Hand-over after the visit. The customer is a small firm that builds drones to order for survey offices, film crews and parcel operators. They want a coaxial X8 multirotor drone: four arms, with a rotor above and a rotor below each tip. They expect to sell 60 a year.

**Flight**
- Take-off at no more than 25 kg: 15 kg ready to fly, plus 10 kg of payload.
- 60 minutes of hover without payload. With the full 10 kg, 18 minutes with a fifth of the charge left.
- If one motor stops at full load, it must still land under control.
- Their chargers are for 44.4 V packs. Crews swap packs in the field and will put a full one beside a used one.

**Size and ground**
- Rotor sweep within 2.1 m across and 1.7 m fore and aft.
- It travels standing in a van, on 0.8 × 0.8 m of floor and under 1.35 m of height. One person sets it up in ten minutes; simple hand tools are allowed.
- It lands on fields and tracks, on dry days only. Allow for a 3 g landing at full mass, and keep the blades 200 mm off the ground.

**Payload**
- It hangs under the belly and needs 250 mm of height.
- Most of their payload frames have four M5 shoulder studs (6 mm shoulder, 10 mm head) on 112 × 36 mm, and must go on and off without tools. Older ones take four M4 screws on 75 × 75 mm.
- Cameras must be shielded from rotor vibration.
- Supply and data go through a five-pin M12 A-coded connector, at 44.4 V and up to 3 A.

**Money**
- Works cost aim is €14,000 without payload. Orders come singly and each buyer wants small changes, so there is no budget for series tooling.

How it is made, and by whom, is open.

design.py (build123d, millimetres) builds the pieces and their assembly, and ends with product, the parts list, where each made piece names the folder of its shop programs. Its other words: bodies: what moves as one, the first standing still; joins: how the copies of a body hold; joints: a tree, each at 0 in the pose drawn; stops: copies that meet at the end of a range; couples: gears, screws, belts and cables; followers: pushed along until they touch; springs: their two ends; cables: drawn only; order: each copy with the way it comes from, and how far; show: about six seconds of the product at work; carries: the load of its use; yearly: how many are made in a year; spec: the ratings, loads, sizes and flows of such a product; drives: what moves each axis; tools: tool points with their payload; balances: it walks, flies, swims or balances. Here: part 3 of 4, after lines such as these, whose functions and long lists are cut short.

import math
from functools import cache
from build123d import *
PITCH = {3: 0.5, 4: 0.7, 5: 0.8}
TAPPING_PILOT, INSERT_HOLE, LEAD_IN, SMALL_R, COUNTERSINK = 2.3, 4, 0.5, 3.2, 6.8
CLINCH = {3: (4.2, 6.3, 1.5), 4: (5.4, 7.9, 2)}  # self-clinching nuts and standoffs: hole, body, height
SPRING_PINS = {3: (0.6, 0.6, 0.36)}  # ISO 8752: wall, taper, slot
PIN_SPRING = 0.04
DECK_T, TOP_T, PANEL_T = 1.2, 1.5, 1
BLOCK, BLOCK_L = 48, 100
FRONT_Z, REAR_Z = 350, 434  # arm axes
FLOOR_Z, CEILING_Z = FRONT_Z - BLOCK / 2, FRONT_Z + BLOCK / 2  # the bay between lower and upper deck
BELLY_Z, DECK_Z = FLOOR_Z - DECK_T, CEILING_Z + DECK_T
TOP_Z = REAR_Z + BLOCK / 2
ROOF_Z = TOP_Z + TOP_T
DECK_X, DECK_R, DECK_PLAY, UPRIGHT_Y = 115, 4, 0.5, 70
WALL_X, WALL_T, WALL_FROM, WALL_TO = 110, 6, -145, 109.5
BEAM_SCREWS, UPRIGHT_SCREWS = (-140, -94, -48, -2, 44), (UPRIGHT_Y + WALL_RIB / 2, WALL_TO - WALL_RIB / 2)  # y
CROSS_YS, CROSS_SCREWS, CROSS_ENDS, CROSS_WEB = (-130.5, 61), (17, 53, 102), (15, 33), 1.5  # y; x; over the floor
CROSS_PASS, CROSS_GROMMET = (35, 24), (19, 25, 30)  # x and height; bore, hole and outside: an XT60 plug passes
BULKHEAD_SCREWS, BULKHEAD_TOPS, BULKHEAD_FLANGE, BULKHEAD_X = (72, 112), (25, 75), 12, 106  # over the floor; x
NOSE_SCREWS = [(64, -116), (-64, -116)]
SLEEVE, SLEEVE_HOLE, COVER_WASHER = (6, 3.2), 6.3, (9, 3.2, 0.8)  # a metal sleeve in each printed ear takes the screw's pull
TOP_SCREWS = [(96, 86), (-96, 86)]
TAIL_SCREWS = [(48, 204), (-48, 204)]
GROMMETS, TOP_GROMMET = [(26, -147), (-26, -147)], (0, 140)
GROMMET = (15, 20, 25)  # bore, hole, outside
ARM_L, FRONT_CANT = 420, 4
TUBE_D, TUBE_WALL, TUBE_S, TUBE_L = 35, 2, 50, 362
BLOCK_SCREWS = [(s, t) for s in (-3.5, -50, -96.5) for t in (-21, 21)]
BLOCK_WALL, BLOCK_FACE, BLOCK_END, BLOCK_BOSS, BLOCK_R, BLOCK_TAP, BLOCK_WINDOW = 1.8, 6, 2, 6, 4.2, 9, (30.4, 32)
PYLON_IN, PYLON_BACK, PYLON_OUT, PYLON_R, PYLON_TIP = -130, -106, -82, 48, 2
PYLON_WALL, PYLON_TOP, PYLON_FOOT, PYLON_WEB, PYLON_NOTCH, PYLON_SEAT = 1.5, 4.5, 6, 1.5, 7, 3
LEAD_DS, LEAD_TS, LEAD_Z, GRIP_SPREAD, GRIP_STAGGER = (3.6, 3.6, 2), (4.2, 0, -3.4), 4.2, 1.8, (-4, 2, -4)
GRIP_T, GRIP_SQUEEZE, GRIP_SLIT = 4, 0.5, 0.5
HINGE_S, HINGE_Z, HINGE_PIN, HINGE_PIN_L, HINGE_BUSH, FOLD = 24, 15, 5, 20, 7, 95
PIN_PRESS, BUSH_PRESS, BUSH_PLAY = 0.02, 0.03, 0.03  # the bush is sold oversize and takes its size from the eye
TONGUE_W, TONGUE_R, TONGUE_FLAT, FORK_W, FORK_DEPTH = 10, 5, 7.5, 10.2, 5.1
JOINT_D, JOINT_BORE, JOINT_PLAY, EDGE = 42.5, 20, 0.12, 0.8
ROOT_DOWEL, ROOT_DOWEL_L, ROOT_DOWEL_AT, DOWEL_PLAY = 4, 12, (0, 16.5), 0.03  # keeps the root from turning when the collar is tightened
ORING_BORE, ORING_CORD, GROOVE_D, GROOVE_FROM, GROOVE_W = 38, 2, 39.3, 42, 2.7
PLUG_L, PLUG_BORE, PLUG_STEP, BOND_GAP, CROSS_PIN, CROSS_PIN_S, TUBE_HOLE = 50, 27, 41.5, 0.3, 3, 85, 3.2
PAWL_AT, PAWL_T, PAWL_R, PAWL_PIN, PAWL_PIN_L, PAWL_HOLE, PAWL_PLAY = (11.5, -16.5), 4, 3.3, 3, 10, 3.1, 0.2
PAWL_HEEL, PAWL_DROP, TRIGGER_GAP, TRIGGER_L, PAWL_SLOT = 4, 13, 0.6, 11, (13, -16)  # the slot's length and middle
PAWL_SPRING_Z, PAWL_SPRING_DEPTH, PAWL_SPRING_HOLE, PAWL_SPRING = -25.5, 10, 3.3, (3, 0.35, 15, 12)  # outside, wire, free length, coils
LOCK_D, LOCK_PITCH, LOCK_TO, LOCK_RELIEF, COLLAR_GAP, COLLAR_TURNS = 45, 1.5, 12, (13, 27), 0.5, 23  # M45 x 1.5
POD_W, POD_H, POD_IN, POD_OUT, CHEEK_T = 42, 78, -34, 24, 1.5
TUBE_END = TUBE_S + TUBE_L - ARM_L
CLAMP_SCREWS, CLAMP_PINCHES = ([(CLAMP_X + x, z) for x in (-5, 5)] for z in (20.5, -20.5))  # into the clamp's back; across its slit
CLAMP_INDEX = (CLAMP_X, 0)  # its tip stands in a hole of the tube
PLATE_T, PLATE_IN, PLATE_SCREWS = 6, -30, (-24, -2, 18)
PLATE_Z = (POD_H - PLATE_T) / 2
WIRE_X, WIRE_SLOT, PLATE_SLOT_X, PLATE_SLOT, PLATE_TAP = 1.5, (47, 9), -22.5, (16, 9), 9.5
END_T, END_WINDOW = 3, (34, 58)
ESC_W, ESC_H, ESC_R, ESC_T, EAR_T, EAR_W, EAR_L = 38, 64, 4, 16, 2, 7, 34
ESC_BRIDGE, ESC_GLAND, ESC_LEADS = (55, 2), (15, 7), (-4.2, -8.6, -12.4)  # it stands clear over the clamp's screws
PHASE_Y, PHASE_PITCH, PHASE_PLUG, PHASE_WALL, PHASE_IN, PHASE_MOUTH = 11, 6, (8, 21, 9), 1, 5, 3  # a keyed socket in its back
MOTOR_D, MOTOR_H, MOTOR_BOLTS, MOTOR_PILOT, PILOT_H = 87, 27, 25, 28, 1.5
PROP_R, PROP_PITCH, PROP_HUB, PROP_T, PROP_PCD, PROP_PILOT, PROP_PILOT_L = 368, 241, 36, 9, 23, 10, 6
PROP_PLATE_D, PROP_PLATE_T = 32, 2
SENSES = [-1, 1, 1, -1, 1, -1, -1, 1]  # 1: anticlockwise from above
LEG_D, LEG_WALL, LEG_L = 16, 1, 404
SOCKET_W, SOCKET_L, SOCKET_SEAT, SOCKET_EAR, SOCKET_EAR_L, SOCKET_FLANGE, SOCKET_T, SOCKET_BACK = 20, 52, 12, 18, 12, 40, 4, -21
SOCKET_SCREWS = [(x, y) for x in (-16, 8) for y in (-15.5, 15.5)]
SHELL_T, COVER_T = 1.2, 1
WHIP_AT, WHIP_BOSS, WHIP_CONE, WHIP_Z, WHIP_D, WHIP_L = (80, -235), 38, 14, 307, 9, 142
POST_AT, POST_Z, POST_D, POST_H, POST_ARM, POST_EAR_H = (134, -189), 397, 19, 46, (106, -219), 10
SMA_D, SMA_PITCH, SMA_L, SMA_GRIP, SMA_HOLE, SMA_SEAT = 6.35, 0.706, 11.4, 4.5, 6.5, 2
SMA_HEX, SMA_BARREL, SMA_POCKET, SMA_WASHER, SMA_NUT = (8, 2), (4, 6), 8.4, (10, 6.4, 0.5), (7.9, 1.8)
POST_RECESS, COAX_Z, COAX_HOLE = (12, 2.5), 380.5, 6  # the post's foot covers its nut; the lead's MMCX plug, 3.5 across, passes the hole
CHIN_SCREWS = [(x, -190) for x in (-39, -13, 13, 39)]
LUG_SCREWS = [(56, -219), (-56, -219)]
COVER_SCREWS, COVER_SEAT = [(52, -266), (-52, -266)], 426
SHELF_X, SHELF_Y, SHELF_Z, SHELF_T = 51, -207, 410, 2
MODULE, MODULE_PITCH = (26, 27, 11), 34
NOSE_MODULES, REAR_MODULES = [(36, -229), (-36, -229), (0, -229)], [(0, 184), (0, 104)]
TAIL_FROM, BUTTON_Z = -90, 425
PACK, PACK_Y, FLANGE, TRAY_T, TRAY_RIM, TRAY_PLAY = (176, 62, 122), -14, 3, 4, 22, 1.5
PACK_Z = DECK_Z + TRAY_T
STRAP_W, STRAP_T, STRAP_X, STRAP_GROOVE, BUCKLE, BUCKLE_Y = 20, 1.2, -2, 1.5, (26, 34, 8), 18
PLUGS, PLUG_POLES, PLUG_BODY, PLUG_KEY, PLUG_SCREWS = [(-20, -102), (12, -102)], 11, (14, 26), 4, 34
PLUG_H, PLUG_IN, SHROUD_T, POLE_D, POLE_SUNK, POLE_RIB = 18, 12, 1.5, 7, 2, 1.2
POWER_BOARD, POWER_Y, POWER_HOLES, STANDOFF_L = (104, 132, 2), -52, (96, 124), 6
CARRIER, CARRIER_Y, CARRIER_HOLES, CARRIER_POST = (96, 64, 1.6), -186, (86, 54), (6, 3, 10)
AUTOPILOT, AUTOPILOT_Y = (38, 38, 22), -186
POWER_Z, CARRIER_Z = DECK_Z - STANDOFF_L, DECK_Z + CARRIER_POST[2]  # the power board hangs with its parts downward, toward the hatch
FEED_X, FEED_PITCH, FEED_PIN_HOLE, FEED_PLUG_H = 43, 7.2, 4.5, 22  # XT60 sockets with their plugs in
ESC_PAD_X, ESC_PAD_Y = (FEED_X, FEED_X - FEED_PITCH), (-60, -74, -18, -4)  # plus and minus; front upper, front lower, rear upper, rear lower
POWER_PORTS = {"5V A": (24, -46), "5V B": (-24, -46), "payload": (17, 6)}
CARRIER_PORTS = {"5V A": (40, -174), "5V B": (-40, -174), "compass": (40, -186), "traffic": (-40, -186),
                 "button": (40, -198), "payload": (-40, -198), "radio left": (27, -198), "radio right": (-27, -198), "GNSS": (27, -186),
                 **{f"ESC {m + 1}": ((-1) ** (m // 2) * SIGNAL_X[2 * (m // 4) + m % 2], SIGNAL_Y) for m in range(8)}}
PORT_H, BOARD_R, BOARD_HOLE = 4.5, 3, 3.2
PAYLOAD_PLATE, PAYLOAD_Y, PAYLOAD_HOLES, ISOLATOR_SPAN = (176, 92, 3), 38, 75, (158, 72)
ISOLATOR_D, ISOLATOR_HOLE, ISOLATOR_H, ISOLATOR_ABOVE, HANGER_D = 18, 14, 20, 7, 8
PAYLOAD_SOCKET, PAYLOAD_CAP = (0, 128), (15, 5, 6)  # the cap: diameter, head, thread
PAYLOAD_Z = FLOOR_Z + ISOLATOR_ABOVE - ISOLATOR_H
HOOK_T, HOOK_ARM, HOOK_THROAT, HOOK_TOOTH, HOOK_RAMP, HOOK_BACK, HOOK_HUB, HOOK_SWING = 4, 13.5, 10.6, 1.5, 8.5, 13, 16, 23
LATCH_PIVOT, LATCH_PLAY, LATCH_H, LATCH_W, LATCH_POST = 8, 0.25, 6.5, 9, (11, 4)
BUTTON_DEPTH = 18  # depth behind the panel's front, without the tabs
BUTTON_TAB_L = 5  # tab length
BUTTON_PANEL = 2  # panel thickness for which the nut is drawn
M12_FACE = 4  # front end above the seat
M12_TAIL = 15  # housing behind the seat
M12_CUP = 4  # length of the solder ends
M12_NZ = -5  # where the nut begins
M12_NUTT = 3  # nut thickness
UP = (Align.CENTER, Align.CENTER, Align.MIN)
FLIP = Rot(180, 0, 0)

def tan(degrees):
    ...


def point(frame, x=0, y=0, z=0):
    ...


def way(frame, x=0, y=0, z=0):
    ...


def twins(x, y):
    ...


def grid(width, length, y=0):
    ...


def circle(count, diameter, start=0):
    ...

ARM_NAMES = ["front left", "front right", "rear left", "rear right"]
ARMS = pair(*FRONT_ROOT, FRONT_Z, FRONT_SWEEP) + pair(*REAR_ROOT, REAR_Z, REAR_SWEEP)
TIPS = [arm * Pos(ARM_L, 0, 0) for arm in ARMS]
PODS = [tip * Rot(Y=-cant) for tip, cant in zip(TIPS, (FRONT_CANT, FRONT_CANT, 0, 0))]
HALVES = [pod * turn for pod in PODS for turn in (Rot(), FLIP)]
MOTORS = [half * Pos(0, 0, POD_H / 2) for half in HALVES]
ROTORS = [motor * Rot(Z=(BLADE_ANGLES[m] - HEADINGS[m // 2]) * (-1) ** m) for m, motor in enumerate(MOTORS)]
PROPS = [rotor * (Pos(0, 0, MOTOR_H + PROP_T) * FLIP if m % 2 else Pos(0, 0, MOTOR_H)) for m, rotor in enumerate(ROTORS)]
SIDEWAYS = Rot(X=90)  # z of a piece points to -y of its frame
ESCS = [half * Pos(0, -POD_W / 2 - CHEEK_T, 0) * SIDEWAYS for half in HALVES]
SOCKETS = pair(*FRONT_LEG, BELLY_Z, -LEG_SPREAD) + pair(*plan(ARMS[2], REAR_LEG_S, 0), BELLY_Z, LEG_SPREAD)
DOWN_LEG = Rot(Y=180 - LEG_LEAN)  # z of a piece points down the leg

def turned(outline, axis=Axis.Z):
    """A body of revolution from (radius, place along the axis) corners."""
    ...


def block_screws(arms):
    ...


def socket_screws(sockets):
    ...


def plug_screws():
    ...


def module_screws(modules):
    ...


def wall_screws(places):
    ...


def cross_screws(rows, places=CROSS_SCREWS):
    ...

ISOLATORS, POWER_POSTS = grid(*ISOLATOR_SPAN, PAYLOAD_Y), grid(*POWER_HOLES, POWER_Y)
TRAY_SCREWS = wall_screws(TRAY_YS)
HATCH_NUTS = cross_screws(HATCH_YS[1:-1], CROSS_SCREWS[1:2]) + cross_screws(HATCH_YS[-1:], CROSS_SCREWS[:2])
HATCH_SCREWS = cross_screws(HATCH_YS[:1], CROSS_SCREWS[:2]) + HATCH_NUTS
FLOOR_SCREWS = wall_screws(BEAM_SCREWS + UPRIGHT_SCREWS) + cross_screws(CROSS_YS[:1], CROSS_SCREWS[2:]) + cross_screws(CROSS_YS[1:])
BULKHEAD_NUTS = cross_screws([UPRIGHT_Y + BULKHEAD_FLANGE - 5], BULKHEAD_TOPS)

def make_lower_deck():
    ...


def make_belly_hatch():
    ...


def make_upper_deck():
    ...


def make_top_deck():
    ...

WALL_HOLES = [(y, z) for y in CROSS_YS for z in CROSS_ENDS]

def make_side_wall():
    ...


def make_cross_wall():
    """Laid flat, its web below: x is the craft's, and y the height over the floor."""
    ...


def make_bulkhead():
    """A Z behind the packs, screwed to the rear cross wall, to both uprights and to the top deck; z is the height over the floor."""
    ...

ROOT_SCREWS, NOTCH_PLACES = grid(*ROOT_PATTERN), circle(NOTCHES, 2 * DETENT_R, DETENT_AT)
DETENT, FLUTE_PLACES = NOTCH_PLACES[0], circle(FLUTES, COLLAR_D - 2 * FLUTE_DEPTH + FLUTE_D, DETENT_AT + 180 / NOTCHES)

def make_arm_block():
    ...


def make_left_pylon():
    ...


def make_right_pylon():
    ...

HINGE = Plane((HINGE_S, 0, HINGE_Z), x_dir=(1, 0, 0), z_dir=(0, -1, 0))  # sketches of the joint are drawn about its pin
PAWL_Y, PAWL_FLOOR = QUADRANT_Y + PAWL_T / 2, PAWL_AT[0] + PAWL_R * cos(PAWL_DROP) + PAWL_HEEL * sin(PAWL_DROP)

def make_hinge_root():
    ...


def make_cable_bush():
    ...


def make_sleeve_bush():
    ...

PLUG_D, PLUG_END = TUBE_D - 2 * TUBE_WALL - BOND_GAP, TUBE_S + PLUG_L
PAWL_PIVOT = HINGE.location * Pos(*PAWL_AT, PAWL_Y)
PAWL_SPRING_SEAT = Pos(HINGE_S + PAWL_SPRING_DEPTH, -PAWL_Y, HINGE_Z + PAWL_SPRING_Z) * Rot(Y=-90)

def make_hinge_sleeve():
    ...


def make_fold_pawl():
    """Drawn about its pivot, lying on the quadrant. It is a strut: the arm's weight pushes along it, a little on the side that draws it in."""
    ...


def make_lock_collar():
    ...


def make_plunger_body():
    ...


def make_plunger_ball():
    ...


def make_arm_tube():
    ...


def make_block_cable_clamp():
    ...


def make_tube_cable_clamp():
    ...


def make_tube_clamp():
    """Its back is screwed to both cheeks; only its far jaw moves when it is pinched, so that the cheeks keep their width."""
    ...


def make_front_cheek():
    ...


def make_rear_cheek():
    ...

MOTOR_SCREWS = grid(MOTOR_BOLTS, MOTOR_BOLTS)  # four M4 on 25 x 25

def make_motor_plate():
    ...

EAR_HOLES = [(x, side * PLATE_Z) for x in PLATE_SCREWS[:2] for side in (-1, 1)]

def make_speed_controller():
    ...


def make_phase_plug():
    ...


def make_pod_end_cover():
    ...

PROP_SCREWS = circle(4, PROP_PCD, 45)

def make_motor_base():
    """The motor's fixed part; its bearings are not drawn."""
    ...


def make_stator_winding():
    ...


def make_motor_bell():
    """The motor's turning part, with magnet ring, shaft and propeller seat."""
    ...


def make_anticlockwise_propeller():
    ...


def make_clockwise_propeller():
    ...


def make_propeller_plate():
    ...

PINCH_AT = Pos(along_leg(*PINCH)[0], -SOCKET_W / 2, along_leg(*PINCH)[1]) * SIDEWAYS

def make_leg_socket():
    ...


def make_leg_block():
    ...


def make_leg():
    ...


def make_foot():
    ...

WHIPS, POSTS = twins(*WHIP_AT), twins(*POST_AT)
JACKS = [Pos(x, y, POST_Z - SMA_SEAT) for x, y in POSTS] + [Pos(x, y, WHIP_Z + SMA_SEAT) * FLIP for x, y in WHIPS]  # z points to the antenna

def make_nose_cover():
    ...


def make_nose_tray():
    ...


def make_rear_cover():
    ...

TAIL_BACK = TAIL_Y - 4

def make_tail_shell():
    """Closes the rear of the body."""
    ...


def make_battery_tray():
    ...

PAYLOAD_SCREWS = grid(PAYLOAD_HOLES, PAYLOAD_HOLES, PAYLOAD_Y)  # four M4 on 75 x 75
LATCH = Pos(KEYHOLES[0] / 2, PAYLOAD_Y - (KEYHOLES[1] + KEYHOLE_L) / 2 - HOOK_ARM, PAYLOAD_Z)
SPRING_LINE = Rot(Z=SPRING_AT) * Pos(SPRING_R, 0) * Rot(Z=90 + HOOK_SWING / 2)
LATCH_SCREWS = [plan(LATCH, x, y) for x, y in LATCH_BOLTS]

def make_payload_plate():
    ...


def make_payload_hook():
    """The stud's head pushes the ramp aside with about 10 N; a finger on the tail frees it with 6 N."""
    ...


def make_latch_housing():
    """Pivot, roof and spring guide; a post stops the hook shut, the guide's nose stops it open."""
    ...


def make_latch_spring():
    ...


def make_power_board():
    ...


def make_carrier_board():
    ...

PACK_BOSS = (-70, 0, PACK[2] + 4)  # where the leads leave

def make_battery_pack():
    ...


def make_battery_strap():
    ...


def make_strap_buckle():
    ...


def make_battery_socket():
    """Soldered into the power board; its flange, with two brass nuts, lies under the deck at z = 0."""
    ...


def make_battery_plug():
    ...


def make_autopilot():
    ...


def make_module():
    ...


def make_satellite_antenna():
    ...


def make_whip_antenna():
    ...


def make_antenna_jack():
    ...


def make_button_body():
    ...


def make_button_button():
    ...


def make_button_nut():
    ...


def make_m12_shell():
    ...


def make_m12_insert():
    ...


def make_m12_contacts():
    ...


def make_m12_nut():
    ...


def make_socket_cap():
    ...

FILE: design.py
def spool(bore, neck, outside, above, below, wall=DECK_T):
    """A rubber part that snaps into a wall, whose top is z = 0."""
    with BuildPart() as rubber:
        add(turned([(bore / 2, above), (outside / 2, above), (outside / 2, 0), (neck / 2, 0), (neck / 2, -wall), (outside / 2, -wall),
                    (outside / 2, -below), (bore / 2, -below)]))
        fillet(rubber.faces().sort_by(Axis.Z)[0].outer_wire().edges() + rubber.faces().sort_by(Axis.Z)[-1].outer_wire().edges(), 0.8)
    return rubber.part


@cache
def make_grommet():
    return spool(*GROMMET, 2, TOP_T + 2, TOP_T)


@cache
def make_wall_grommet():
    return spool(*CROSS_GROMMET, 2, CROSS_WEB + 2, CROSS_WEB)


@cache
def make_isolator():
    return spool(HANGER_D, ISOLATOR_HOLE, ISOLATOR_D, ISOLATOR_ABOVE, ISOLATOR_H - ISOLATOR_ABOVE)


@cache
def make_pawl_spring():
    d, wire, _, _ = PAWL_SPRING
    return turned([(d / 2 - wire, 0), (d / 2, 0), (d / 2, PAWL_SPRING_DEPTH + TRIGGER_GAP), (d / 2 - wire, PAWL_SPRING_DEPTH + TRIGGER_GAP)])


@cache
def make_dowel_pin(d, length):
    with BuildPart() as pin:
        Cylinder(d / 2, length)
        chamfer(pin.edges().filter_by(GeomType.CIRCLE), 0.1 * d)
    return pin.part


@cache
def make_hinge_bush():
    with BuildPart() as liner:
        Cylinder((HINGE_BUSH + BUSH_PRESS) / 2, TONGUE_W)
        chamfer(liner.edges().filter_by(GeomType.CIRCLE), 0.3)
        Hole((HINGE_PIN + BUSH_PLAY) / 2)
    return liner.part


@cache
def make_o_ring():
    with BuildPart() as ring:
        Torus((GROOVE_D + ORING_CORD) / 2, ORING_CORD / 2)
    return ring.part


@cache
def make_ring(outside, bore, height):
    """A washer, sleeve or bearing ring."""
    return turned([(bore / 2, 0), (outside / 2, 0), (outside / 2, height), (bore / 2, height)])


@cache
def make_insert():
    return turned([(1.5, 0), (1.5, -4), (INSERT_HOLE / 2, -4), (INSERT_HOLE / 2, 0)])


@cache
def make_clinch_nut(d):
    hole, body, height = CLINCH[d]
    return turned([(d / 2, -0.9), (hole / 2, -0.9), (hole / 2, 0), (body / 2, 0), (body / 2, height), (d / 2, height)])


@cache
def make_spring_pin(d, length):
    """Its slot faces x, the line of the load."""
    wall, taper, slot = SPRING_PINS[d]
    with BuildPart() as pin:
        Cylinder((d + PIN_SPRING) / 2, length, align=UP)
        chamfer(pin.edges().filter_by(GeomType.CIRCLE), taper, wall / 2)
        Hole(d / 2 - wall)
        Box(d, slot, length, align=(Align.MIN, Align.CENTER, Align.MIN), mode=Mode.SUBTRACT)
    return pin.part


def screw(d, length, head, key):
    with BuildPart() as body:
        add(turned([(0, -length), (0.38 * d, -length), (d / 2, 0.12 * d - length), (d / 2, 0), *head, (0, head[-1][1])]))
        with BuildSketch(Plane.XY.offset(head[-1][1])):
            RegularPolygon(key / 2, 6, major_radius=False)
        extrude(amount=-0.55 * head[-1][1], mode=Mode.SUBTRACT)
    return body.part


@cache
def make_button_screw(d, length):
    r, h = 0.95 * d, 0.55 * d  # ISO 7380
    return screw(d, length, [(r, 0), (r, 0.15 * h), (0.9 * r, 0.4 * h), (0.45 * r, h)], {3: 2, 4: 2.5}[d])


@cache
def make_cap_screw(d, length):
    r = {3: 2.75, 4: 3.5}[d]  # ISO 4762
    return screw(d, length, [(r, 0), (r, 0.9 * d), (0.9 * r, d)], {3: 2.5, 4: 3}[d])


@cache
def make_countersunk_screw(length):
    r, h = 3.36, 1.86  # ISO 10642 M3
    with BuildPart() as body:
        add(turned([(0, -length), (1.2, -length), (1.5, 0.3 - length), (1.5, -h), (r, 0), (0, 0)]))
        with BuildSketch():
            RegularPolygon(1, 6, major_radius=False)
        extrude(amount=-1.3, mode=Mode.SUBTRACT)
    return body.part


@cache
def make_tapping_screw():
    return turned([(0, -9.5), (0.3, -9.5), (1.45, -7.2), (1.45, 0), (2.75, 0), (2.75, 1.4), (1.8, 2.4), (0, 2.4)])


@cache
def make_nut(d, flats, height, locking=0):
    with BuildPart() as nut:
        with BuildSketch():
            RegularPolygon(flats / 2, 6, major_radius=False)
        extrude(amount=height)
        if locking:
            Cylinder(flats / 2 - 0.3, locking, align=UP)
        Hole(d / 2)
    return nut.part


# ---------------------------------------------------------------- places

def at(places, z, turn=Rot()):
    return [Pos(x, y, z) * turn for x, y in places]


def on(frames, *places):
    return [frame * place for frame in frames for place in places]


def put(piece, places):
    return [place * piece for place in places]


OUTWARD = Rot(Y=90)  # z of a piece points along x of its frame
ACROSS = Plane.YZ.location
HANDS = (1, -1, -1, 1)  # the side of each arm on which its plus leads lie
BLOCK_GRIP_S, TUBE_GRIP_X = GRIP_T / 2 - BLOCK_L, TUBE_END - GRIP_T / 2 - 1
CHEEKS = [Pos(0, y, 0) * SIDEWAYS for y in (-POD_W / 2, POD_W / 2 + CHEEK_T)]
PLUNGER = Pos(0, *DETENT) * OUTWARD
NEAR_CHEEK = Pos(0, -POD_W / 2 - CHEEK_T, 0) * SIDEWAYS
PYLON_HEADS = [Pos(s, t, -BLOCK / 2 - (PYLON_TIP, PYLON_SEAT, PYLON_TOP)[k // 2]) * FLIP for k, (s, t) in enumerate(BLOCK_SCREWS)]
CROSS_WALLS = [Pos(0, y, FLOOR_Z) * Rot(Z=180) * SIDEWAYS for y in CROSS_YS]
COVER_EARS = at(COVER_SCREWS, COVER_SEAT, FLIP) + at(NOSE_SCREWS + TRAY_SCREWS, DECK_Z) + at(TOP_SCREWS + TAIL_SCREWS, ROOF_Z)
PACKS = [Pos(0, PACK_Y - PACK[1] / 2, PACK_Z), Pos(0, PACK_Y + PACK[1] / 2, PACK_Z) * Rot(Z=180)]
CARRIER_POSTS, BOARD_Z = grid(*CARRIER_HOLES, CARRIER_Y), POWER_Z - POWER_BOARD[2]
LATCH_SPRING = LATCH * SPRING_LINE * Pos(0, 0, HOOK_T / 2 + LATCH_PLAY) * OUTWARD
BUTTON = Pos(0, TAIL_BACK, BUTTON_Z) * Rot(X=-90)
PAYLOAD_PORT = Pos(*PAYLOAD_SOCKET, BELLY_Z) * FLIP

if __name__ == "__main__":
    assembly = Compound(children=[
        Pos(0, 0, BELLY_Z) * make_lower_deck(),  # Lower deck-1
        *put(make_clinch_nut(3), at(HATCH_NUTS, FLOOR_Z)),  # Hatch nut
        Pos(0, 0, BELLY_Z - PANEL_T) * make_belly_hatch(),  # Belly hatch-1
        Pos(0, 0, CEILING_Z) * make_upper_deck(),  # Upper deck-1
        Pos(0, 0, TOP_Z) * make_top_deck(),  # Top deck-1
        *put(make_side_wall(), [Pos(side * WALL_X, 0, FLOOR_Z) * ACROSS for side in (1, -1)]),  # Side wall
        *put(make_cross_wall(), CROSS_WALLS),  # Cross wall
        *put(make_wall_grommet(), on(CROSS_WALLS, *at(twins(*CROSS_PASS), CROSS_WEB - WALL_T / 2))),  # Wall grommet
        *put(make_button_screw(3, 12), [Pos(side * (WALL_X + WALL_T / 2), y, FLOOR_Z + z) * Rot(Y=side * 90) for side in (1, -1) for y, z in WALL_HOLES]),  # Corner screw
        *put(make_button_screw(3, 8), at(FLOOR_SCREWS, BELLY_Z, FLIP)),  # Floor screw
        *put(make_button_screw(3, 8), at(wall_screws(BEAM_SCREWS) + cross_screws(CROSS_YS[:1]), DECK_Z) + at(wall_screws(UPRIGHT_SCREWS), ROOF_Z)),  # Wall screw
        Pos(0, 0, FLOOR_Z) * make_bulkhead(),  # Bulkhead-1
        *put(make_clinch_nut(3), at(BULKHEAD_NUTS, TOP_Z - PANEL_T, FLIP)),  # Bulkhead nut
        *put(make_button_screw(3, 8), at(cross_screws(CROSS_YS[1:]), DECK_Z + PANEL_T) + at(BULKHEAD_NUTS, ROOF_Z)),  # Flange screw
        *put(make_button_screw(3, 8), [Pos(x, UPRIGHT_Y - PANEL_T, FLOOR_Z + z) * SIDEWAYS for x, z in wall_screws(BULKHEAD_SCREWS)]),  # Bulkhead screw
        *put(make_clinch_nut(3), at(NOSE_SCREWS, CEILING_Z, FLIP) + at(TOP_SCREWS, TOP_Z, FLIP)),  # Cover nut
        *put(make_button_screw(3, 8), at(TAIL_SCREWS, BELLY_Z, FLIP)),  # Tail screw
        *put(make_button_screw(3, 8), at(HATCH_SCREWS[:4], BELLY_Z - PANEL_T, FLIP)),  # Long hatch screw

        *put(make_button_screw(3, 5), at(HATCH_NUTS, BELLY_Z - PANEL_T, FLIP)),  # Hatch screw
        ARMS[2] * Pos(0, 0, -BLOCK / 2) * make_left_pylon(),  # Left pylon-1
        ARMS[3] * Pos(0, 0, -BLOCK / 2) * make_right_pylon(),  # Right pylon-1
        *put(make_arm_block(), ARMS),  # Arm block
        *put(make_button_screw(3, 8), at(block_screws(ARMS[:2]), DECK_Z) + at(block_screws(ARMS[2:]), ROOF_Z) + at(block_screws(ARMS[:2]), BELLY_Z, FLIP)),  # Block screw
        *put(make_button_screw(3, 10), on(ARMS[2:], *PYLON_HEADS)),  # Pylon screw
        *put(make_hinge_root(), ARMS),  # Hinge root
        *put(make_dowel_pin(ROOT_DOWEL, ROOT_DOWEL_L), on(ARMS, Pos(0, *ROOT_DOWEL_AT) * OUTWARD)),  # Root dowel
        *put(make_cap_screw(4, 14), on(ARMS, *[Pos(-BLOCK_FACE, y, z) * Rot(Y=-90) for y, z in ROOT_SCREWS])),  # Root screw
        *put(make_cable_bush(), ARMS),  # Cable bush
        *put(make_plunger_body(), on(ARMS, PLUNGER)),  # Collar plunger
        *put(make_plunger_ball(), on(ARMS, PLUNGER)),  # Plunger ball
        *put(make_o_ring(), on(ARMS, Pos(GROOVE_FROM + GROOVE_W / 2, 0, 0) * OUTWARD)),  # O-ring
        *put(make_dowel_pin(HINGE_PIN, HINGE_PIN_L), on(ARMS, HINGE.location)),  # Hinge pin
        *put(make_hinge_bush(), on(ARMS, HINGE.location)),  # Hinge bush
        *put(make_fold_pawl(), on(ARMS, PAWL_PIVOT)),  # Fold pawl
        *put(make_dowel_pin(PAWL_PIN, PAWL_PIN_L), on(ARMS, PAWL_PIVOT * Pos(0, 0, (JOINT_D + JOINT_BORE) / 4 - PAWL_Y))),  # Pawl pin
        *put(make_pawl_spring(), on(ARMS, PAWL_SPRING_SEAT)),  # Pawl spring
        *put(make_hinge_sleeve(), ARMS),  # Hinge sleeve
        *put(make_sleeve_bush(), ARMS),  # Sleeve bush
        *put(make_lock_collar(), ARMS),  # Lock collar
        *put(make_arm_tube(), on(ARMS, Pos(TUBE_S, 0, 0))),  # Arm tube
        *put(make_spring_pin(CROSS_PIN, (TUBE_D - PLUG_BORE) / 2), on(ARMS, *[turn * Pos(CROSS_PIN_S, -PLUG_BORE / 2, 0) * SIDEWAYS for turn in (Rot(), FLIP)])),  # Cross pin
        *put(make_block_cable_clamp(), [arm * Pos(BLOCK_GRIP_S, 0, 0) * Rot(Z=90 - 90 * hand) * ACROSS for arm, hand in zip(ARMS, HANDS)]),  # Block cable clamp
        *put(make_tube_cable_clamp(), on(TIPS, Pos(TUBE_GRIP_X, 0, 0) * ACROSS)),  # Tube cable clamp
        *put(make_tube_clamp(), TIPS),  # Tube clamp
        *put(make_front_cheek(), on(PODS[:2], *CHEEKS)),  # Front cheek
        *put(make_rear_cheek(), on(PODS[2:], *CHEEKS)),  # Rear cheek
        *put(make_button_screw(3, 8), on(TIPS, *on([NEAR_CHEEK], *at(CLAMP_SCREWS, 0)), *on([FLIP * NEAR_CHEEK], *at(CLAMP_PINCHES, 0)))),  # Clamp screw
        *put(make_button_screw(3, 30), on(TIPS, *on([NEAR_CHEEK], *at(CLAMP_PINCHES, 0)))),  # Clamp bolt
        *put(make_button_screw(3, 8), on(TIPS, NEAR_CHEEK * Pos(*CLAMP_INDEX))),  # Index screw
        *put(make_motor_plate(), MOTORS),  # Motor plate
        *put(make_speed_controller(), ESCS),  # Speed controller
        *put(make_phase_plug(), on(ESCS, Pos(0, 0, -PHASE_MOUTH))),  # Phase plug
        *put(make_button_screw(3, 10), on(ESCS, *at(EAR_HOLES, EAR_T), *at([(PLATE_SCREWS[2], side * PLATE_Z) for side in (-1, 1)], 0))),  # Pod screw
        *put(make_pod_end_cover(), on(PODS, Pos(POD_OUT, 0, 0) * OUTWARD)),  # Pod end cover
        *put(make_button_screw(3, 10), on(HALVES, Pos(POD_OUT + END_T, 0, PLATE_Z) * OUTWARD)),  # End screw
        *put(make_motor_base(), MOTORS),  # Motor base
        *put(make_button_screw(4, 12), on(MOTORS, *at(MOTOR_SCREWS, -PLATE_T, FLIP))),  # Motor screw
        *put(make_stator_winding(), MOTORS),  # Stator winding
        *put(make_motor_bell(), ROTORS),  # Motor bell
        *put(make_anticlockwise_propeller(), [place for place, sense in zip(PROPS, SENSES) if sense > 0]),  # Anticlockwise propeller
        *put(make_clockwise_propeller(), [place for place, sense in zip(PROPS, SENSES) if sense < 0]),  # Clockwise propeller
        *put(make_propeller_plate(), on(ROTORS, Pos(0, 0, MOTOR_H + PROP_T))),  # Propeller plate
        *put(make_cap_screw(3, 18), on(ROTORS, *at(PROP_SCREWS, MOTOR_H + PROP_T + PROP_PLATE_T))),  # Propeller screw
        *put(make_leg_block(), on(SOCKETS[:2], Pos(0, 0, DECK_T))),  # Leg block
        *put(make_button_screw(4, 10), at(socket_screws(SOCKETS[:2]), DECK_Z)),  # Leg block screw
        *put(make_leg_socket(), SOCKETS),  # Leg socket
        *put(make_button_screw(4, 12), on(SOCKETS, *at(SOCKET_SCREWS, -SOCKET_T, FLIP))),  # Socket screw
        *put(make_cap_screw(4, 20), on(SOCKETS, PINCH_AT)),  # Pinch screw
        *put(make_leg(), on(SOCKETS, DOWN_LEG * Pos(0, 0, SOCKET_SEAT))),  # Leg
        *put(make_foot(), on(SOCKETS, DOWN_LEG * Pos(0, 0, SOCKET_SEAT + LEG_L))),  # Foot
        Pos() * make_nose_tray(),  # Nose tray-1
        Pos() * make_nose_cover(),  # Nose cover-1
        Pos() * make_rear_cover(),  # Rear cover-1
        Pos() * make_tail_shell(),  # Tail shell-1
        *put(make_insert(), at(COVER_SCREWS, COVER_SEAT, FLIP) + at(TAIL_SCREWS, FLOOR_Z, FLIP) + at(TAIL_SCREWS, TOP_Z) + at(LATCH_SCREWS, PAYLOAD_Z, FLIP)),  # Insert
        *put(make_ring(*SLEEVE, FLANGE), COVER_EARS),  # Cover sleeve
        *put(make_ring(*COVER_WASHER), on(COVER_EARS, Pos(0, 0, FLANGE))),  # Cover washer
        *put(make_button_screw(3, 10), on(COVER_EARS, Pos(0, 0, FLANGE + COVER_WASHER[2]))),  # Cover screw
        *put(make_tapping_screw(), at(CHIN_SCREWS, BELLY_Z, FLIP) + at(LUG_SCREWS, DECK_Z) + at(module_screws(NOSE_MODULES), SHELF_Z + EAR_T)),  # Tapping screw
        Pos(0, 0, DECK_Z) * make_battery_tray(),  # Battery tray-1
        *put(make_battery_pack(), PACKS),  # Battery pack
        Pos(STRAP_X, 0, 0) * make_battery_strap(),  # Battery strap-1
        Pos(STRAP_X, BUCKLE_Y, PACK_Z + PACK[2]) * make_strap_buckle(),  # Strap buckle-1
        *put(make_battery_socket(), at(PLUGS, CEILING_Z)),  # Battery socket
        *put(make_button_screw(3, 5), at(plug_screws(), DECK_Z)),  # Connector screw
        *put(make_battery_plug(), at(PLUGS, CEILING_Z + PLUG_IN)),  # Battery plug
        Pos(0, POWER_Y, POWER_Z) * Rot(Y=180) * make_power_board(),  # Power board-1
        *put(make_ring(CLINCH[3][0], 3, STANDOFF_L), at(POWER_POSTS, DECK_Z, FLIP)),  # Board spacer
        *put(make_button_screw(3, 6), at(POWER_POSTS, BOARD_Z, FLIP)),  # Board screw
        *put(make_button_screw(3, 10), at(module_screws(REAR_MODULES), ROOF_Z + EAR_T)),  # Unit screw
        *put(make_nut(3, 5.5, 2.4, 4), at(module_screws(REAR_MODULES), TOP_Z, FLIP)),  # Unit nut
        Pos(0, CARRIER_Y, CARRIER_Z) * make_carrier_board(),  # Carrier board-1
        *put(make_ring(*CARRIER_POST), at(CARRIER_POSTS, DECK_Z)),  # Carrier post
        *put(make_button_screw(3, 6), at(CARRIER_POSTS, CEILING_Z, FLIP)),  # Post screw
        *put(make_button_screw(3, 6), at(CARRIER_POSTS, CARRIER_Z + CARRIER[2])),  # Carrier screw
        Pos(0, AUTOPILOT_Y, CARRIER_Z + CARRIER[2]) * make_autopilot(),  # Autopilot-1
        Pos(*NOSE_MODULES[0], SHELF_Z) * make_module(),  # Control radio-1
        Pos(*NOSE_MODULES[1], SHELF_Z) * make_module(),  # Telemetry radio-1
        Pos(*NOSE_MODULES[2], SHELF_Z) * make_module(),  # Satellite receiver-1
        Pos(*REAR_MODULES[0], ROOF_Z) * make_module(),  # Compass-1
        Pos(*REAR_MODULES[1], ROOF_Z) * make_module(),  # Traffic receiver-1
        *put(make_satellite_antenna(), at(POSTS, POST_Z)),  # Satellite antenna
        *put(make_whip_antenna(), on(JACKS[2:], Pos(0, 0, SMA_L - SMA_GRIP))),  # Whip antenna
        *put(make_antenna_jack(), JACKS),  # Antenna jack
        *put(make_ring(*SMA_WASHER), on(JACKS, Pos(0, 0, SMA_SEAT))),  # Antenna washer
        *put(make_nut(SMA_D, *SMA_NUT), on(JACKS, Pos(0, 0, SMA_SEAT + SMA_WASHER[2]))),  # Antenna nut
        BUTTON * make_button_body(),  # Arming switch-1
        BUTTON * make_button_button(),  # Arming button-1
        BUTTON * Pos(0, 0, BUTTON_PANEL - COVER_T) * make_button_nut(),  # Switch nut-1
        PAYLOAD_PORT * make_m12_shell(),  # Payload socket-1
        PAYLOAD_PORT * make_m12_insert(),  # Socket insert-1
        PAYLOAD_PORT * make_m12_contacts(),  # Socket contacts-1
        PAYLOAD_PORT * Pos(0, 0, -M12_NZ - M12_NUTT - DECK_T) * make_m12_nut(),  # Socket nut-1
        PAYLOAD_PORT * Pos(0, 0, M12_FACE) * make_socket_cap(),  # Socket cap-1
        *put(make_grommet(), at(GROMMETS, DECK_Z) + at([TOP_GROMMET], ROOF_Z)),  # Grommet
        Pos(0, 0, PAYLOAD_Z - PAYLOAD_PLATE[2]) * make_payload_plate(),  # Payload plate-1
        *put(make_clinch_nut(4), at(PAYLOAD_SCREWS, PAYLOAD_Z)),  # Payload nut
        LATCH * make_payload_hook(),  # Payload hook-1
        LATCH * make_latch_housing(),  # Latch housing-1
        LATCH_SPRING * make_latch_spring(),  # Latch spring-1
        *put(make_countersunk_screw(8), at(LATCH_SCREWS, PAYLOAD_Z - PAYLOAD_PLATE[2], FLIP)),  # Latch screw
        *put(make_isolator(), at(ISOLATORS, FLOOR_Z)),  # Isolator
        *put(make_ring(HANGER_D, 4, ISOLATOR_H), at(ISOLATORS, PAYLOAD_Z)),  # Hanger
        *put(make_ring(16, 4.3, 1.2), at(ISOLATORS, FLOOR_Z + ISOLATOR_ABOVE)),  # Hanger washer
        *put(make_button_screw(4, 10), at(ISOLATORS, FLOOR_Z + ISOLATOR_ABOVE + 1.2) + at(ISOLATORS, PAYLOAD_Z - PAYLOAD_PLATE[2], FLIP)),  # Hanger screw
    ])


# ---------------------------------------------------------------- wiring

def lead(d, finish, corners):
    """A cable along (body, corner) pairs, bent at each corner to 3.4 diameters."""
    spots = [Vector(p) for _, p in corners]
    runs = [(b - a).normalized() for a, b in zip(spots, spots[1:])]
    through = [(corners[0][0], spots[0], runs[0])]
    for (body, _), spot, before, after in zip(corners[1:], spots[1:], runs, runs[1:]):
        back = 3.4 * d * tan(before.get_angle(after) / 2)
        through += [(body, spot - before * back, before), (body, spot + after * back, after)] if back > 1.5 else [(body, spot, (before + after).normalized())]
    through.append((corners[-1][0], spots[-1], runs[-1]))
    return {"d": d, "finish": finish, "through": [[body, [round(v, 2) for v in p], [round(v, 3) for v in run]] for body, p, run in through]}


def fixed(*corners):
    return [("frame", p) for p in corners]


RED, BLACK, WHITE = "#d0202a rubber", "black rubber", "white plastic"
CORES = [(-1.9, RED), (0, WHITE), (1.9, BLACK)]  # 5 V, data pair, ground
PORT_Z, TAIL_RUN = CARRIER_Z + CARRIER[2] + PORT_H, 358
FEED_RUNS = (333.2, 328.7)  # the feeds pass under the power board and rise into their plugs
LANES = [(27, 342), (27, 339), (30, 342), (30, 339)]  # x and z of the signal leads in the bay
# Places in a cross wall's grommet, outward and upward from its middle
LANE_SLOTS, SUPPLY_SLOT, FEED_SLOTS = [(-5.8, 3.6), (-5.8, 1.2), (-3.4, 3.6), (-3.4, 1.2)], (-4, -3.4), ((4.6, 0.6), (2.1, -2.1))
FRONT_WALL, REAR_WALL = (y + (CROSS_WEB - WALL_T) / 2 for y in CROSS_YS)


def in_grommet(side, slot, *ys):
    return fixed(*[(side * (CROSS_PASS[0] + slot[0]), y, FLOOR_Z + CROSS_PASS[1] + slot[1]) for y in ys])


def up_to_carrier(side, slot, z, port, shift=0):
    """From the bay up through one of seven places in a grommet, and over to a plug on the carrier board."""
    dx, dy = (circle(6, 8) + [(0, 0)])[slot]
    x, y, (px, py) = side * (GROMMETS[0][0] + dx), GROMMETS[0][1] + dy, CARRIER_PORTS[port]
    high = PORT_Z + 9 + slot * 1.5
    return fixed((x, y, z), (x, y, high), (px + shift, py, high), (px + shift, py, PORT_Z))


def to_nose(side, slot, place, port):
    """Through the front cross wall and up to the carrier board."""
    passing = in_grommet(side, slot, FRONT_WALL + 8, FRONT_WALL - 2)
    return passing + up_to_carrier(side, place, passing[-1][1][2], port)


def along_lane(side, lane, port):
    """From behind the rear cross wall along the bay."""
    x, z = LANES[lane]
    return (in_grommet(side, LANE_SLOTS[lane], REAR_WALL + 14, REAR_WALL - 10) + fixed((side * x, 28, z), (side * x, -104, z))
            + to_nose(side, LANE_SLOTS[lane], (2, 3, 1, 0)[lane], port))


def slack(arm, t, z):
    """Two loose turns in the tube, which pay out the 30 mm that folding takes."""
    spread = [1] + [2.2] * 11 + [1]
    return [point(arm * Rot(X=60 * i), ARM_L - 80 - 17 * i, t * wide, z * wide) for i, wide in enumerate(spread)]


def controller_lead(m, core):
    """Plus (0), minus (1) or signal (2), from a controller back through tube and joint; the upper motor's leads lie low."""
    k, low = divmod(m, 2)
    arm, body, side, layer, up = ARMS[k], f"{ARM_NAMES[k]} arm", (-1) ** k, 1 - low, -(-1) ** low
    t, z, pad, aside = LEAD_TS[core] * HANDS[k], LEAD_Z * up, ESC_LEADS[core], GRIP_STAGGER[core]
    in_arm = [point(ESCS[m], WIRE_X, pad, -CHEEK_T), *[point(TIPS[k], x, -aside * up, -pad * up) for x in (WIRE_X, -45)], *slack(arm, t, z),
              point(arm, TUBE_S, t, z)]
    in_block = [point(arm, s, t * wide, z * wide) for s, wide in ((0, 1), (-25, 1), (-75, GRIP_SPREAD), (-BLOCK_L - 12, GRIP_SPREAD))]
    corners = [(body, p) for p in in_arm] + fixed(*in_block)
    high, drop = corners[-1][1][2], 94 + 8 * layer
    if core < 2:
        x, y, under = side * ESC_PAD_X[core], ESC_PAD_Y[2 * (k // 2) + low], FEED_RUNS[layer]
        slot = FEED_SLOTS[0][core], FEED_SLOTS[1][layer]
        if k < 2:
            corners += in_grommet(side, slot, FRONT_WALL - 9 - 4 * core, FRONT_WALL + 10 - 2 * layer) + fixed((x, FRONT_WALL + 26 - 2 * layer, under))
        else:
            passing = in_grommet(side, slot, drop, REAR_WALL - 12 + 2 * layer)
            corners += fixed((passing[0][1][0], drop, high)) + passing + fixed((x, 18 + 2 * layer, under))
        return lead(LEAD_DS[core], (RED, BLACK)[core], corners + fixed((x, y, under), (x, y, BOARD_Z - FEED_PLUG_H)))
    if k < 2:
        return lead(2, WHITE, corners + up_to_carrier(side, 4 + layer, FRONT_Z + z, f"ESC {m + 1}"))
    down = in_grommet(side, LANE_SLOTS[layer], drop)
    return lead(2, WHITE, corners + fixed((down[0][1][0], drop, high)) + down + along_lane(side, layer, f"ESC {m + 1}")[1:])


def phase_lead(m, pole):
    """From its plug in the pod up through the motor plate."""
    body, y, z = f"{ARM_NAMES[m // 2]} arm", 3 * pole - 1, PHASE_Y + PHASE_PITCH * (1 - pole)
    corners = [point(ESCS[m], WIRE_X, z, -PHASE_MOUTH - PHASE_PLUG[2]), point(HALVES[m], WIRE_X, y, z), point(MOTORS[m], 10, y, -PILOT_H)]
    return lead(2.8, BLACK, [(body, p) for p in corners])


def pack_lead(k, pole):
    """From a pack over its top to its plug."""
    (x, y), across = PLUGS[k], (-4.5, 4.5)[pole] * (1, -1)[k]
    y += (pole - 0.5) * PLUG_POLES
    start = point(PACKS[k], PACK_BOSS[0] + 7, across, PACK_BOSS[2])
    turn = (x + 8 * (pole + k), *start[1:])
    lying = [(turn[0], -30, start[2])] if k else []
    return lead(6, (RED, BLACK)[pole], fixed(start, turn, *lying, (x, y, start[2] + 56 + 6 * k), (x, y, CEILING_Z + PLUG_IN + PLUG_H)))


def nose_leads(k):
    """One side's regulator lead, radio lead and two antenna leads."""
    side, rail, radio, run = (-1) ** k, ("5V A", "5V B")[k], ("radio left", "radio right")[k], 335.5
    (x, y), (px, py), (mx, my), z = POWER_PORTS[rail], CARRIER_PORTS[radio], NOSE_MODULES[k], SHELF_Z + 7
    return [lead(2.6, BLACK, fixed((x, y, BOARD_Z - PORT_H), (x, y, run), (side * 27, -75, run), (side * 27, -104, run)) + to_nose(side, SUPPLY_SLOT, 6, rail)),
            *[lead(1.2, finish, fixed((px + shift, my + MODULE[1] / 2, z), (px + shift, py, z), (px + shift, py, PORT_Z))) for shift, finish in CORES],
            lead(1.8, BLACK, fixed((mx + side * MODULE[0] / 2, WHIP_AT[1], z), (*WHIPS[k], z), point(JACKS[2 + k], z=-SMA_HEX[1] - SMA_BARREL[1]))),
            lead(1.8, BLACK, fixed((side * 6, my, SHELF_Z + MODULE[2]), (side * 6, my, z + 14), (side * 60, my + 10, z + 14), (side * 80, POST_AT[1], z),
                                   (side * 80, POST_AT[1], COAX_Z), (*POSTS[k], COAX_Z), point(JACKS[k], z=-SMA_HEX[1] - SMA_BARREL[1])))]


def tail_lead(k):
    """From the compass or the traffic receiver down through the top deck."""
    side, y, z, run = (-1) ** k, REAR_MODULES[k][1], ROOF_Z + 8, TAIL_RUN + 3
    return lead(2, WHITE, fixed((side * MODULE[0] / 2, y, z), (side * 24, y, z), (side * 24, TOP_GROMMET[1], z + 4), (side * 3, TOP_GROMMET[1], z + 4),
                                (side * 3, TOP_GROMMET[1], run), (side * 12, 110, run)) + along_lane(side, 2, ("compass", "traffic")[k]))


def wiring():
    (px, py), socket, (gx, gy) = POWER_PORTS["payload"], point(PAYLOAD_PORT, 0, 0, -M12_TAIL - M12_CUP), CARRIER_PORTS["GNSS"]
    run, z = TAIL_RUN, SHELF_Z + 7
    return [*[pack_lead(k, pole) for k in range(2) for pole in range(2)],
            *[controller_lead(m, core) for m in range(8) for core in range(3)],
            *[phase_lead(m, pole) for m in range(8) for pole in range(3)],
            *nose_leads(0), *nose_leads(1), tail_lead(0), tail_lead(1),
            *[lead(1.2, finish, fixed((8 + shift, NOSE_MODULES[2][1] + MODULE[1] / 2, z), (8 + shift, -209, z), (gx + shift, -202, z + 4),
                                      (gx + shift, gy, z + 4), (gx + shift, gy, PORT_Z)))
              for shift, finish in CORES],
            lead(2, WHITE, fixed(point(BUTTON, 0, 0, -BUTTON_DEPTH - BUTTON_TAB_L), (0, 175, BUTTON_Z), (0, 175, run), (16, 110, run)) + along_lane(1, 3, "button")),
            lead(2, WHITE, fixed((-2, *socket[1:]), (-2, socket[1], run), (-16, 110, run)) + along_lane(-1, 3, "payload")),
            lead(3, BLACK, fixed((2, *socket[1:]), (2, socket[1], 354)) + in_grommet(1, SUPPLY_SLOT, REAR_WALL + 18, REAR_WALL - 10)
                 + fixed((px, 26, 346), (px, py, 346), (px, py, BOARD_Z - PORT_H)))]


# ---------------------------------------------------------------- product

def some(name, count, first=0):
    return [f"{name}-{first + i + 1}" for i in range(count)]


def share(name, k, each=1):
    """The copies that belong to arm or motor k."""
    return some(name, each, k * each)


def one(name, k):
    return f"{name}-{k + 1}"


def made(material, finish, **more):
    return {"material": material, "finish": finish, **more}


def unit(name, material, finish, grams, **more):
    return {"bought": name, "material": material, "finish": finish, "grams": grams, **more}


def standard(name, finish="stainless steel"):
    return {"bought": name, "finish": finish}


def thread(male, d, start, end, pitch=None):
    return {"male": male, "d": d, "pitch": pitch or PITCH[d], "from": list(start), "to": list(end)}


def step(copies, towards, travel):
    return {"put": copies if isinstance(copies, list) else [copies], "from": list(towards), "travel": travel}


ABOVE, BELOW = (0, 0, 1), (0, 0, -1)
ROTOR_NAMES = [f"{arm} {place} rotor" for arm in ARM_NAMES for place in ("upper", "lower")]
PROP_NAMES = [one(("Clockwise propeller", "Anticlockwise propeller")[sense > 0], SENSES[:m].count(sense)) for m, sense in enumerate(SENSES)]
UNSCREWED = COLLAR_TURNS * 360


def cheeks(k):
    return share(("Front cheek", "Rear cheek")[k // 2], k % 2, 2)


def arm_body(k):
    per_motor = {"Motor plate": 1, "Speed controller": 1, "Phase plug": 1, "Pod screw": 6, "End screw": 1, "Motor base": 1, "Motor screw": 4, "Stator winding": 1}
    per_arm = {"Hinge sleeve": 1, "Hinge bush": 1, "Pawl pin": 1, "Pawl spring": 1, "Sleeve bush": 1, "O-ring": 1, "Arm tube": 1, "Cross pin": 2,
               "Tube cable clamp": 1, "Tube clamp": 1, "Clamp screw": 4, "Clamp bolt": 2, "Index screw": 1, "Pod end cover": 1,
               **{name: 2 * n for name, n in per_motor.items()}}
    return cheeks(k) + [copy for name, n in per_arm.items() for copy in share(name, k, n)]


def rotor_body(m):
    return [PROP_NAMES[m], one("Motor bell", m), one("Propeller plate", m), *share("Propeller screw", m, 4)]


def group(name, steps, towards, travel):
    """What is built aside and then put in as one."""
    return [{"group": name, "steps": steps}, step(f"@{name}", towards, travel)]


def root_steps(k):
    back = way(ARMS[k], x=-1)
    return [{"put": [one("Hinge root", k)]}, step(one("Cable bush", k), back, 32), step(one("Root dowel", k), back, 14), step(one("Arm block", k), back, 12),
            step(share("Root screw", k, 4), back, BLOCK_L + 12),
            {"put": [one("Collar plunger", k), one("Plunger ball", k)], "path": [list(way(ARMS[k], x=-10)), list(way(ARMS[k], y=-5)), [0, 0, 12]]}]


def pod_steps(k):
    """The far cheek goes on last, against the clamp and both motor plates."""
    near, far, motors = way(ARMS[k], y=-1), way(ARMS[k], y=1), (2 * k, 2 * k + 1)
    steps = [{"put": [one("Tube clamp", k)]}, step(cheeks(k)[0], near, 10), step(some("Clamp screw", 2, 4 * k), near, 14)]
    for m in motors:
        back = way(MOTORS[m], z=-1)
        motor = [{"put": [one(name, m) for name in ("Motor base", "Stator winding", "Motor bell")]}, step(one("Motor plate", m), back, 10),
                 step(share("Motor screw", m, 4), back, 18)]
        steps += group(f"motor {m + 1}", motor, way(MOTORS[m], z=1), 15)
    return steps + [step(some("Pod screw", 2, 12 * k + 4), near, 14), step(cheeks(k)[1], far, 10), step(some("Clamp screw", 2, 4 * k + 2), far, 14),
                    step(some("Pod screw", 2, 12 * k + 10), far, 14)]


def arm_steps(k):
    """An arm is built and wired on the bench, where both ends of its cable way are open."""
    out, back, near, far, end = way(ARMS[k], x=1), way(ARMS[k], x=-1), way(ARMS[k], y=-1), way(ARMS[k], y=1), way(PODS[k], x=1)
    tube = [{"put": [one("Hinge sleeve", k)]}, step(one("Hinge bush", k), near, 30), step(one("Sleeve bush", k), out, PLUG_END),
            step(one("Pawl spring", k), back, 20), step(one("Fold pawl", k), back, 24), step(one("Pawl pin", k), near, 14),
            {"put": [one("O-ring", k)], "in_place": "opened"}, step(one("Arm tube", k), out, PLUG_L + 5),
            step(one("Cross pin", 2 * k), near, 8), step(one("Cross pin", 2 * k + 1), far, 8)]
    steps = [*root_steps(k), *group(f"tube {k + 1}", tube, out, 30), step(one("Hinge pin", k), far, 36), step(one("Lock collar", k), out, ARM_L),
             *group(f"pod {k + 1}", pod_steps(k), out, 60), step(one("Index screw", k), near, 12), step(share("Clamp bolt", k, 2), near, 35)]
    # The controllers' leads are drawn through tube, joint and block with bare ends, and get their plugs at the block.
    for m in (2 * k, 2 * k + 1):
        steps += [step(one("Speed controller", m), way(ESCS[m], z=1), 25), step(some("Pod screw", 4, 6 * m), way(ESCS[m], z=1), 25)]
    # Each cable clamp takes the six leads through its slits while it is still outside, and is then pushed home along them.
    steps += [step(one("Tube cable clamp", k), out, 50), step(one("Block cable clamp", k), back, 8)]
    steps += [{"put": [one("Phase plug", m)], "path": [list(way(ESCS[m], z=-PHASE_IN - 2)), list(way(PODS[k], x=50))]} for m in (2 * k, 2 * k + 1)]
    steps += [step(one("Pod end cover", k), end, 25), step(share("End screw", k, 2), end, 28)]
    if k < 2:
        return steps
    screws = share("Pylon screw", k - 2, 6)
    return steps + [step(("Left pylon-1", "Right pylon-1")[k - 2], BELOW, 10), step(screws[:4], BELOW, 60),
                    *[{"put": [screw], "path": [[0, 0, -10], list(way(ARMS[k], y=side * 10))]} for screw, side in zip(screws[4:], (-1, 1))]]

def order():
    tail = [{"put": ["Tail shell-1"]}, step(some("Insert", 2, 2), BELOW, 8), step(some("Insert", 2, 4), ABOVE, 8),
            step(["Arming switch-1", "Arming button-1"], (0, 1, 0), 26), step("Switch nut-1", (0, -1, 0), 26)]
    walls = [{"put": ["Side wall-1"]}, step(some("Cross wall", 2), (-1, 0, 0), 10), step(some("Corner screw", 4), (1, 0, 0), 16),
             step("Side wall-2", (-1, 0, 0), 10), step(some("Corner screw", 4, 4), (-1, 0, 0), 16), step(some("Wall grommet", 4), (0, 1, 0), 10)]
    power = [{"put": ["Power board-1"]}, step(some("Battery socket", 2), ABOVE, 10)]
    upper = [{"put": ["Upper deck-1"]}, step(some("Board spacer", 4), ABOVE, 8), step(some("Cover nut", 2), BELOW, 8), step(some("Grommet", 2), ABOVE, 8),
             step(some("Carrier post", 4), ABOVE, 8), step(some("Post screw", 4), BELOW, 10),
             *group("power board", power, BELOW, 20), step(some("Board screw", 4), BELOW, 30), step(some("Connector screw", 4), ABOVE, 16)]
    bulkhead = [{"put": ["Bulkhead-1"]}, step(some("Bulkhead nut", 4), BELOW, 8)]
    top = [{"put": ["Top deck-1"]}, step(some("Cover nut", 2, 2), BELOW, 8), step("Grommet-3", ABOVE, 8), step(["Compass-1", "Traffic receiver-1"], ABOVE, 8),
           step(some("Unit screw", 4), ABOVE, 22), step(some("Unit nut", 4), BELOW, 10)]
    latch = [{"put": ["Latch housing-1"]}, step(some("Insert", 2, 6), BELOW, 8), step("Payload hook-1", BELOW, 8), step("Latch spring-1", BELOW, 8)]
    payload = [{"put": ["Payload plate-1"]}, step(some("Payload nut", 4), ABOVE, 5), *group("latch", latch, ABOVE, 10), step(some("Latch screw", 2), BELOW, 12)]
    carrier = [{"put": ["Carrier board-1"]}, step("Autopilot-1", ABOVE, 10)]
    nose = [{"put": ["Nose tray-1"]}, step(some("Antenna jack", 2), BELOW, 24), step(some("Antenna jack", 2, 2), ABOVE, 135),
            *[step(some(name, 2, first), way_in, 14) for name in ("Antenna washer", "Antenna nut") for first, way_in in ((0, ABOVE), (2, BELOW))],
            step(some("Satellite antenna", 2), ABOVE, 12), step(some("Whip antenna", 2), BELOW, 12),
            step(["Control radio-1", "Telemetry radio-1", "Satellite receiver-1"], ABOVE, 32), step(some("Tapping screw", 6, 6), ABOVE, 40)]
    cover = [{"put": ["Nose cover-1"]}, step(some("Insert", 2), BELOW, 60)]
    battery = [{"put": ["Battery tray-1"]}, step("Battery pack-1", ABOVE, 30), step("Battery pack-2", ABOVE, 140),
               {"put": ["Battery strap-1"], "in_place": "threaded"}, step("Strap buckle-1", ABOVE, 12)]

    def ears(count, first, towards, travel):
        return [step(some(name, count, first), towards, travel) for name in ("Cover sleeve", "Cover washer", "Cover screw")]

    steps = [{"put": ["Lower deck-1"]}, step(some("Hatch nut", len(HATCH_NUTS)), ABOVE, 5),
             *group("walls", walls, ABOVE, 10), step(some("Floor screw", len(FLOOR_SCREWS)), BELOW, 12),
             step(some("Leg block", 2), ABOVE, 135), step(some("Leg socket", 2), BELOW, 10), step(some("Socket screw", 8), BELOW, 62),
             step(some("Isolator", 4), BELOW, 62), step(some("Hanger", 4), BELOW, 62),
             step(some("Hanger washer", 4), ABOVE, 135), step(some("Hanger screw", 4), ABOVE, 140),
             step(["Payload socket-1", "Socket insert-1", "Socket contacts-1"], BELOW, 70), step("Socket nut-1", ABOVE, 135),
             *[each for k in range(4) for each in group(f"arm {k + 1}", arm_steps(k), ABOVE, 200)], step(some("Block screw", 12, 24), BELOW, 20),
             step(some("Leg socket", 2, 2), BELOW, 10), step(some("Socket screw", 8, 8), BELOW, 62)]
    # While the bay is open from above, the leads are laid through the cross walls' grommets, one plug at a time.
    steps += [*group("upper deck", upper, ABOVE, 130), step(some("Block screw", 12) + some("Leg block screw", 8) + some("Wall screw", 16), ABOVE, 20),
              *group("bulkhead", bulkhead, ABOVE, 90), step(some("Bulkhead screw", 4), (0, -1, 0), 12), step(some("Flange screw", 6), ABOVE, 90),
              *group("top deck", top, ABOVE, 20), step(some("Block screw", 12, 12) + some("Wall screw", 4, 16) + some("Flange screw", 4, 6), ABOVE, 20)]
    # The feeds are plugged in through the belly; to open the hatch later, the payload mount is taken off by its four screws.
    steps += [step("Belly hatch-1", BELOW, 60), step(some("Long hatch screw", 4) + some("Hatch screw", len(HATCH_NUTS)), BELOW, 60),
              *group("payload mount", payload, BELOW, 40), step(some("Hanger screw", 4, 4), BELOW, 50), step("Socket cap-1", BELOW, 10),
              *group("tail", tail, (0, 1, 0), 70), step(some("Tail screw", 2), BELOW, 60)]
    for k, socket in enumerate(SOCKETS):
        down = way(socket * DOWN_LEG, z=1)
        steps += [step(one("Leg", k), down, 50), step(one("Pinch screw", k), way(socket, y=-1), 25), step(one("Foot", k), down, 30)]
    steps += [*group("carrier", carrier, ABOVE, 30), step(some("Carrier screw", 4), ABOVE, 30),
              *group("nose", nose, (0, -1, 0), 90), step(some("Tapping screw", 4), BELOW, 20), step(some("Tapping screw", 2, 4), ABOVE, 70),
              *group("nose cover", cover, ABOVE, 70), *ears(2, 0, BELOW, 40), *ears(2, 2, ABOVE, 140), step("Rear cover-1", ABOVE, 20), *ears(4, 8, ABOVE, 45)]
    for m, prop in enumerate(PROP_NAMES):
        out = way(MOTORS[m], z=1)
        steps += [step(prop, out, 25), step(one("Propeller plate", m), out, 10), step(share("Propeller screw", m, 4), out, 22)]
    return steps + [*group("battery", battery, ABOVE, 145), *ears(4, 4, ABOVE, 140), step(some("Battery plug", 2), ABOVE, 145)]


ARM_JOINS = [("Hinge pin", "Hinge root", "press"), ("Hinge bush", "Hinge sleeve", "press"), ("Pawl pin", "Hinge sleeve", "press"),
             ("Sleeve bush", "Hinge sleeve", "press"), ("Arm tube", "Hinge sleeve", "glue"), ("Root dowel", "Hinge root", "press"),
             ("Tube clamp", "Arm tube", "clamp"), ("Leg socket", "Leg", "clamp"), ("Foot", "Leg", "glue"),
             ("Block cable clamp", "Arm block", "press"), ("Tube cable clamp", "Arm tube", "press")]
INSERT_HOSTS = ["Nose cover-1"] * 2 + ["Tail shell-1"] * 4 + ["Latch housing-1"] * 2
CLINCH_HOSTS = {"Hatch nut": ["Lower deck-1"] * len(HATCH_NUTS), "Bulkhead nut": ["Bulkhead-1"] * 4, "Cover nut": ["Upper deck-1"] * 2 + ["Top deck-1"] * 2,
                "Board spacer": ["Upper deck-1"] * 4, "Payload nut": ["Payload plate-1"] * 4}


def joins():
    """Every screw and plain nut in metal is set with medium threadlocker, which has no join of its own."""
    listed = [["Autopilot-1", "Carrier board-1", "solder"],
              ["Socket insert-1", "Payload socket-1", "glue"],  # comes potted
              *[[grommet, plate, "snap"] for grommet, plate in zip(some("Grommet", 3), ("Upper deck-1", "Upper deck-1", "Top deck-1"))],
              *[[one("Wall grommet", k), one("Cross wall", k // 2), "snap"] for k in range(4)],
              *[[one(name, k), host, "press"] for name, hosts in CLINCH_HOSTS.items() for k, host in enumerate(hosts)],
              *[[insert, host, "press"] for insert, host in zip(some("Insert", 8), INSERT_HOSTS)],  # knurled, melted in
              *[[one("Battery plug", k), one("Battery socket", k), "press"] for k in range(2)],  # sprung contacts, pulled by hand
              *[[one("Phase plug", m), one("Speed controller", m), "press"] for m in range(8)],  # likewise
              *[[socket, "Power board-1", "solder"] for socket in some("Battery socket", 2)],
              *[["Battery strap-1", held, "tie"] for held in some("Battery pack", 2) + ["Battery tray-1"]]]  # drawn tight through its buckle
    for k in range(4):
        listed += [[one(a, k), one(b, k), how] for a, b, how in ARM_JOINS]
        listed += [[pin, one("Hinge sleeve", k), "press"] for pin in share("Cross pin", k, 2)]  # they end flush with the bore, in the bond's resin
        listed += [[one("Isolator", k), "Lower deck-1", "snap"]]
    return listed
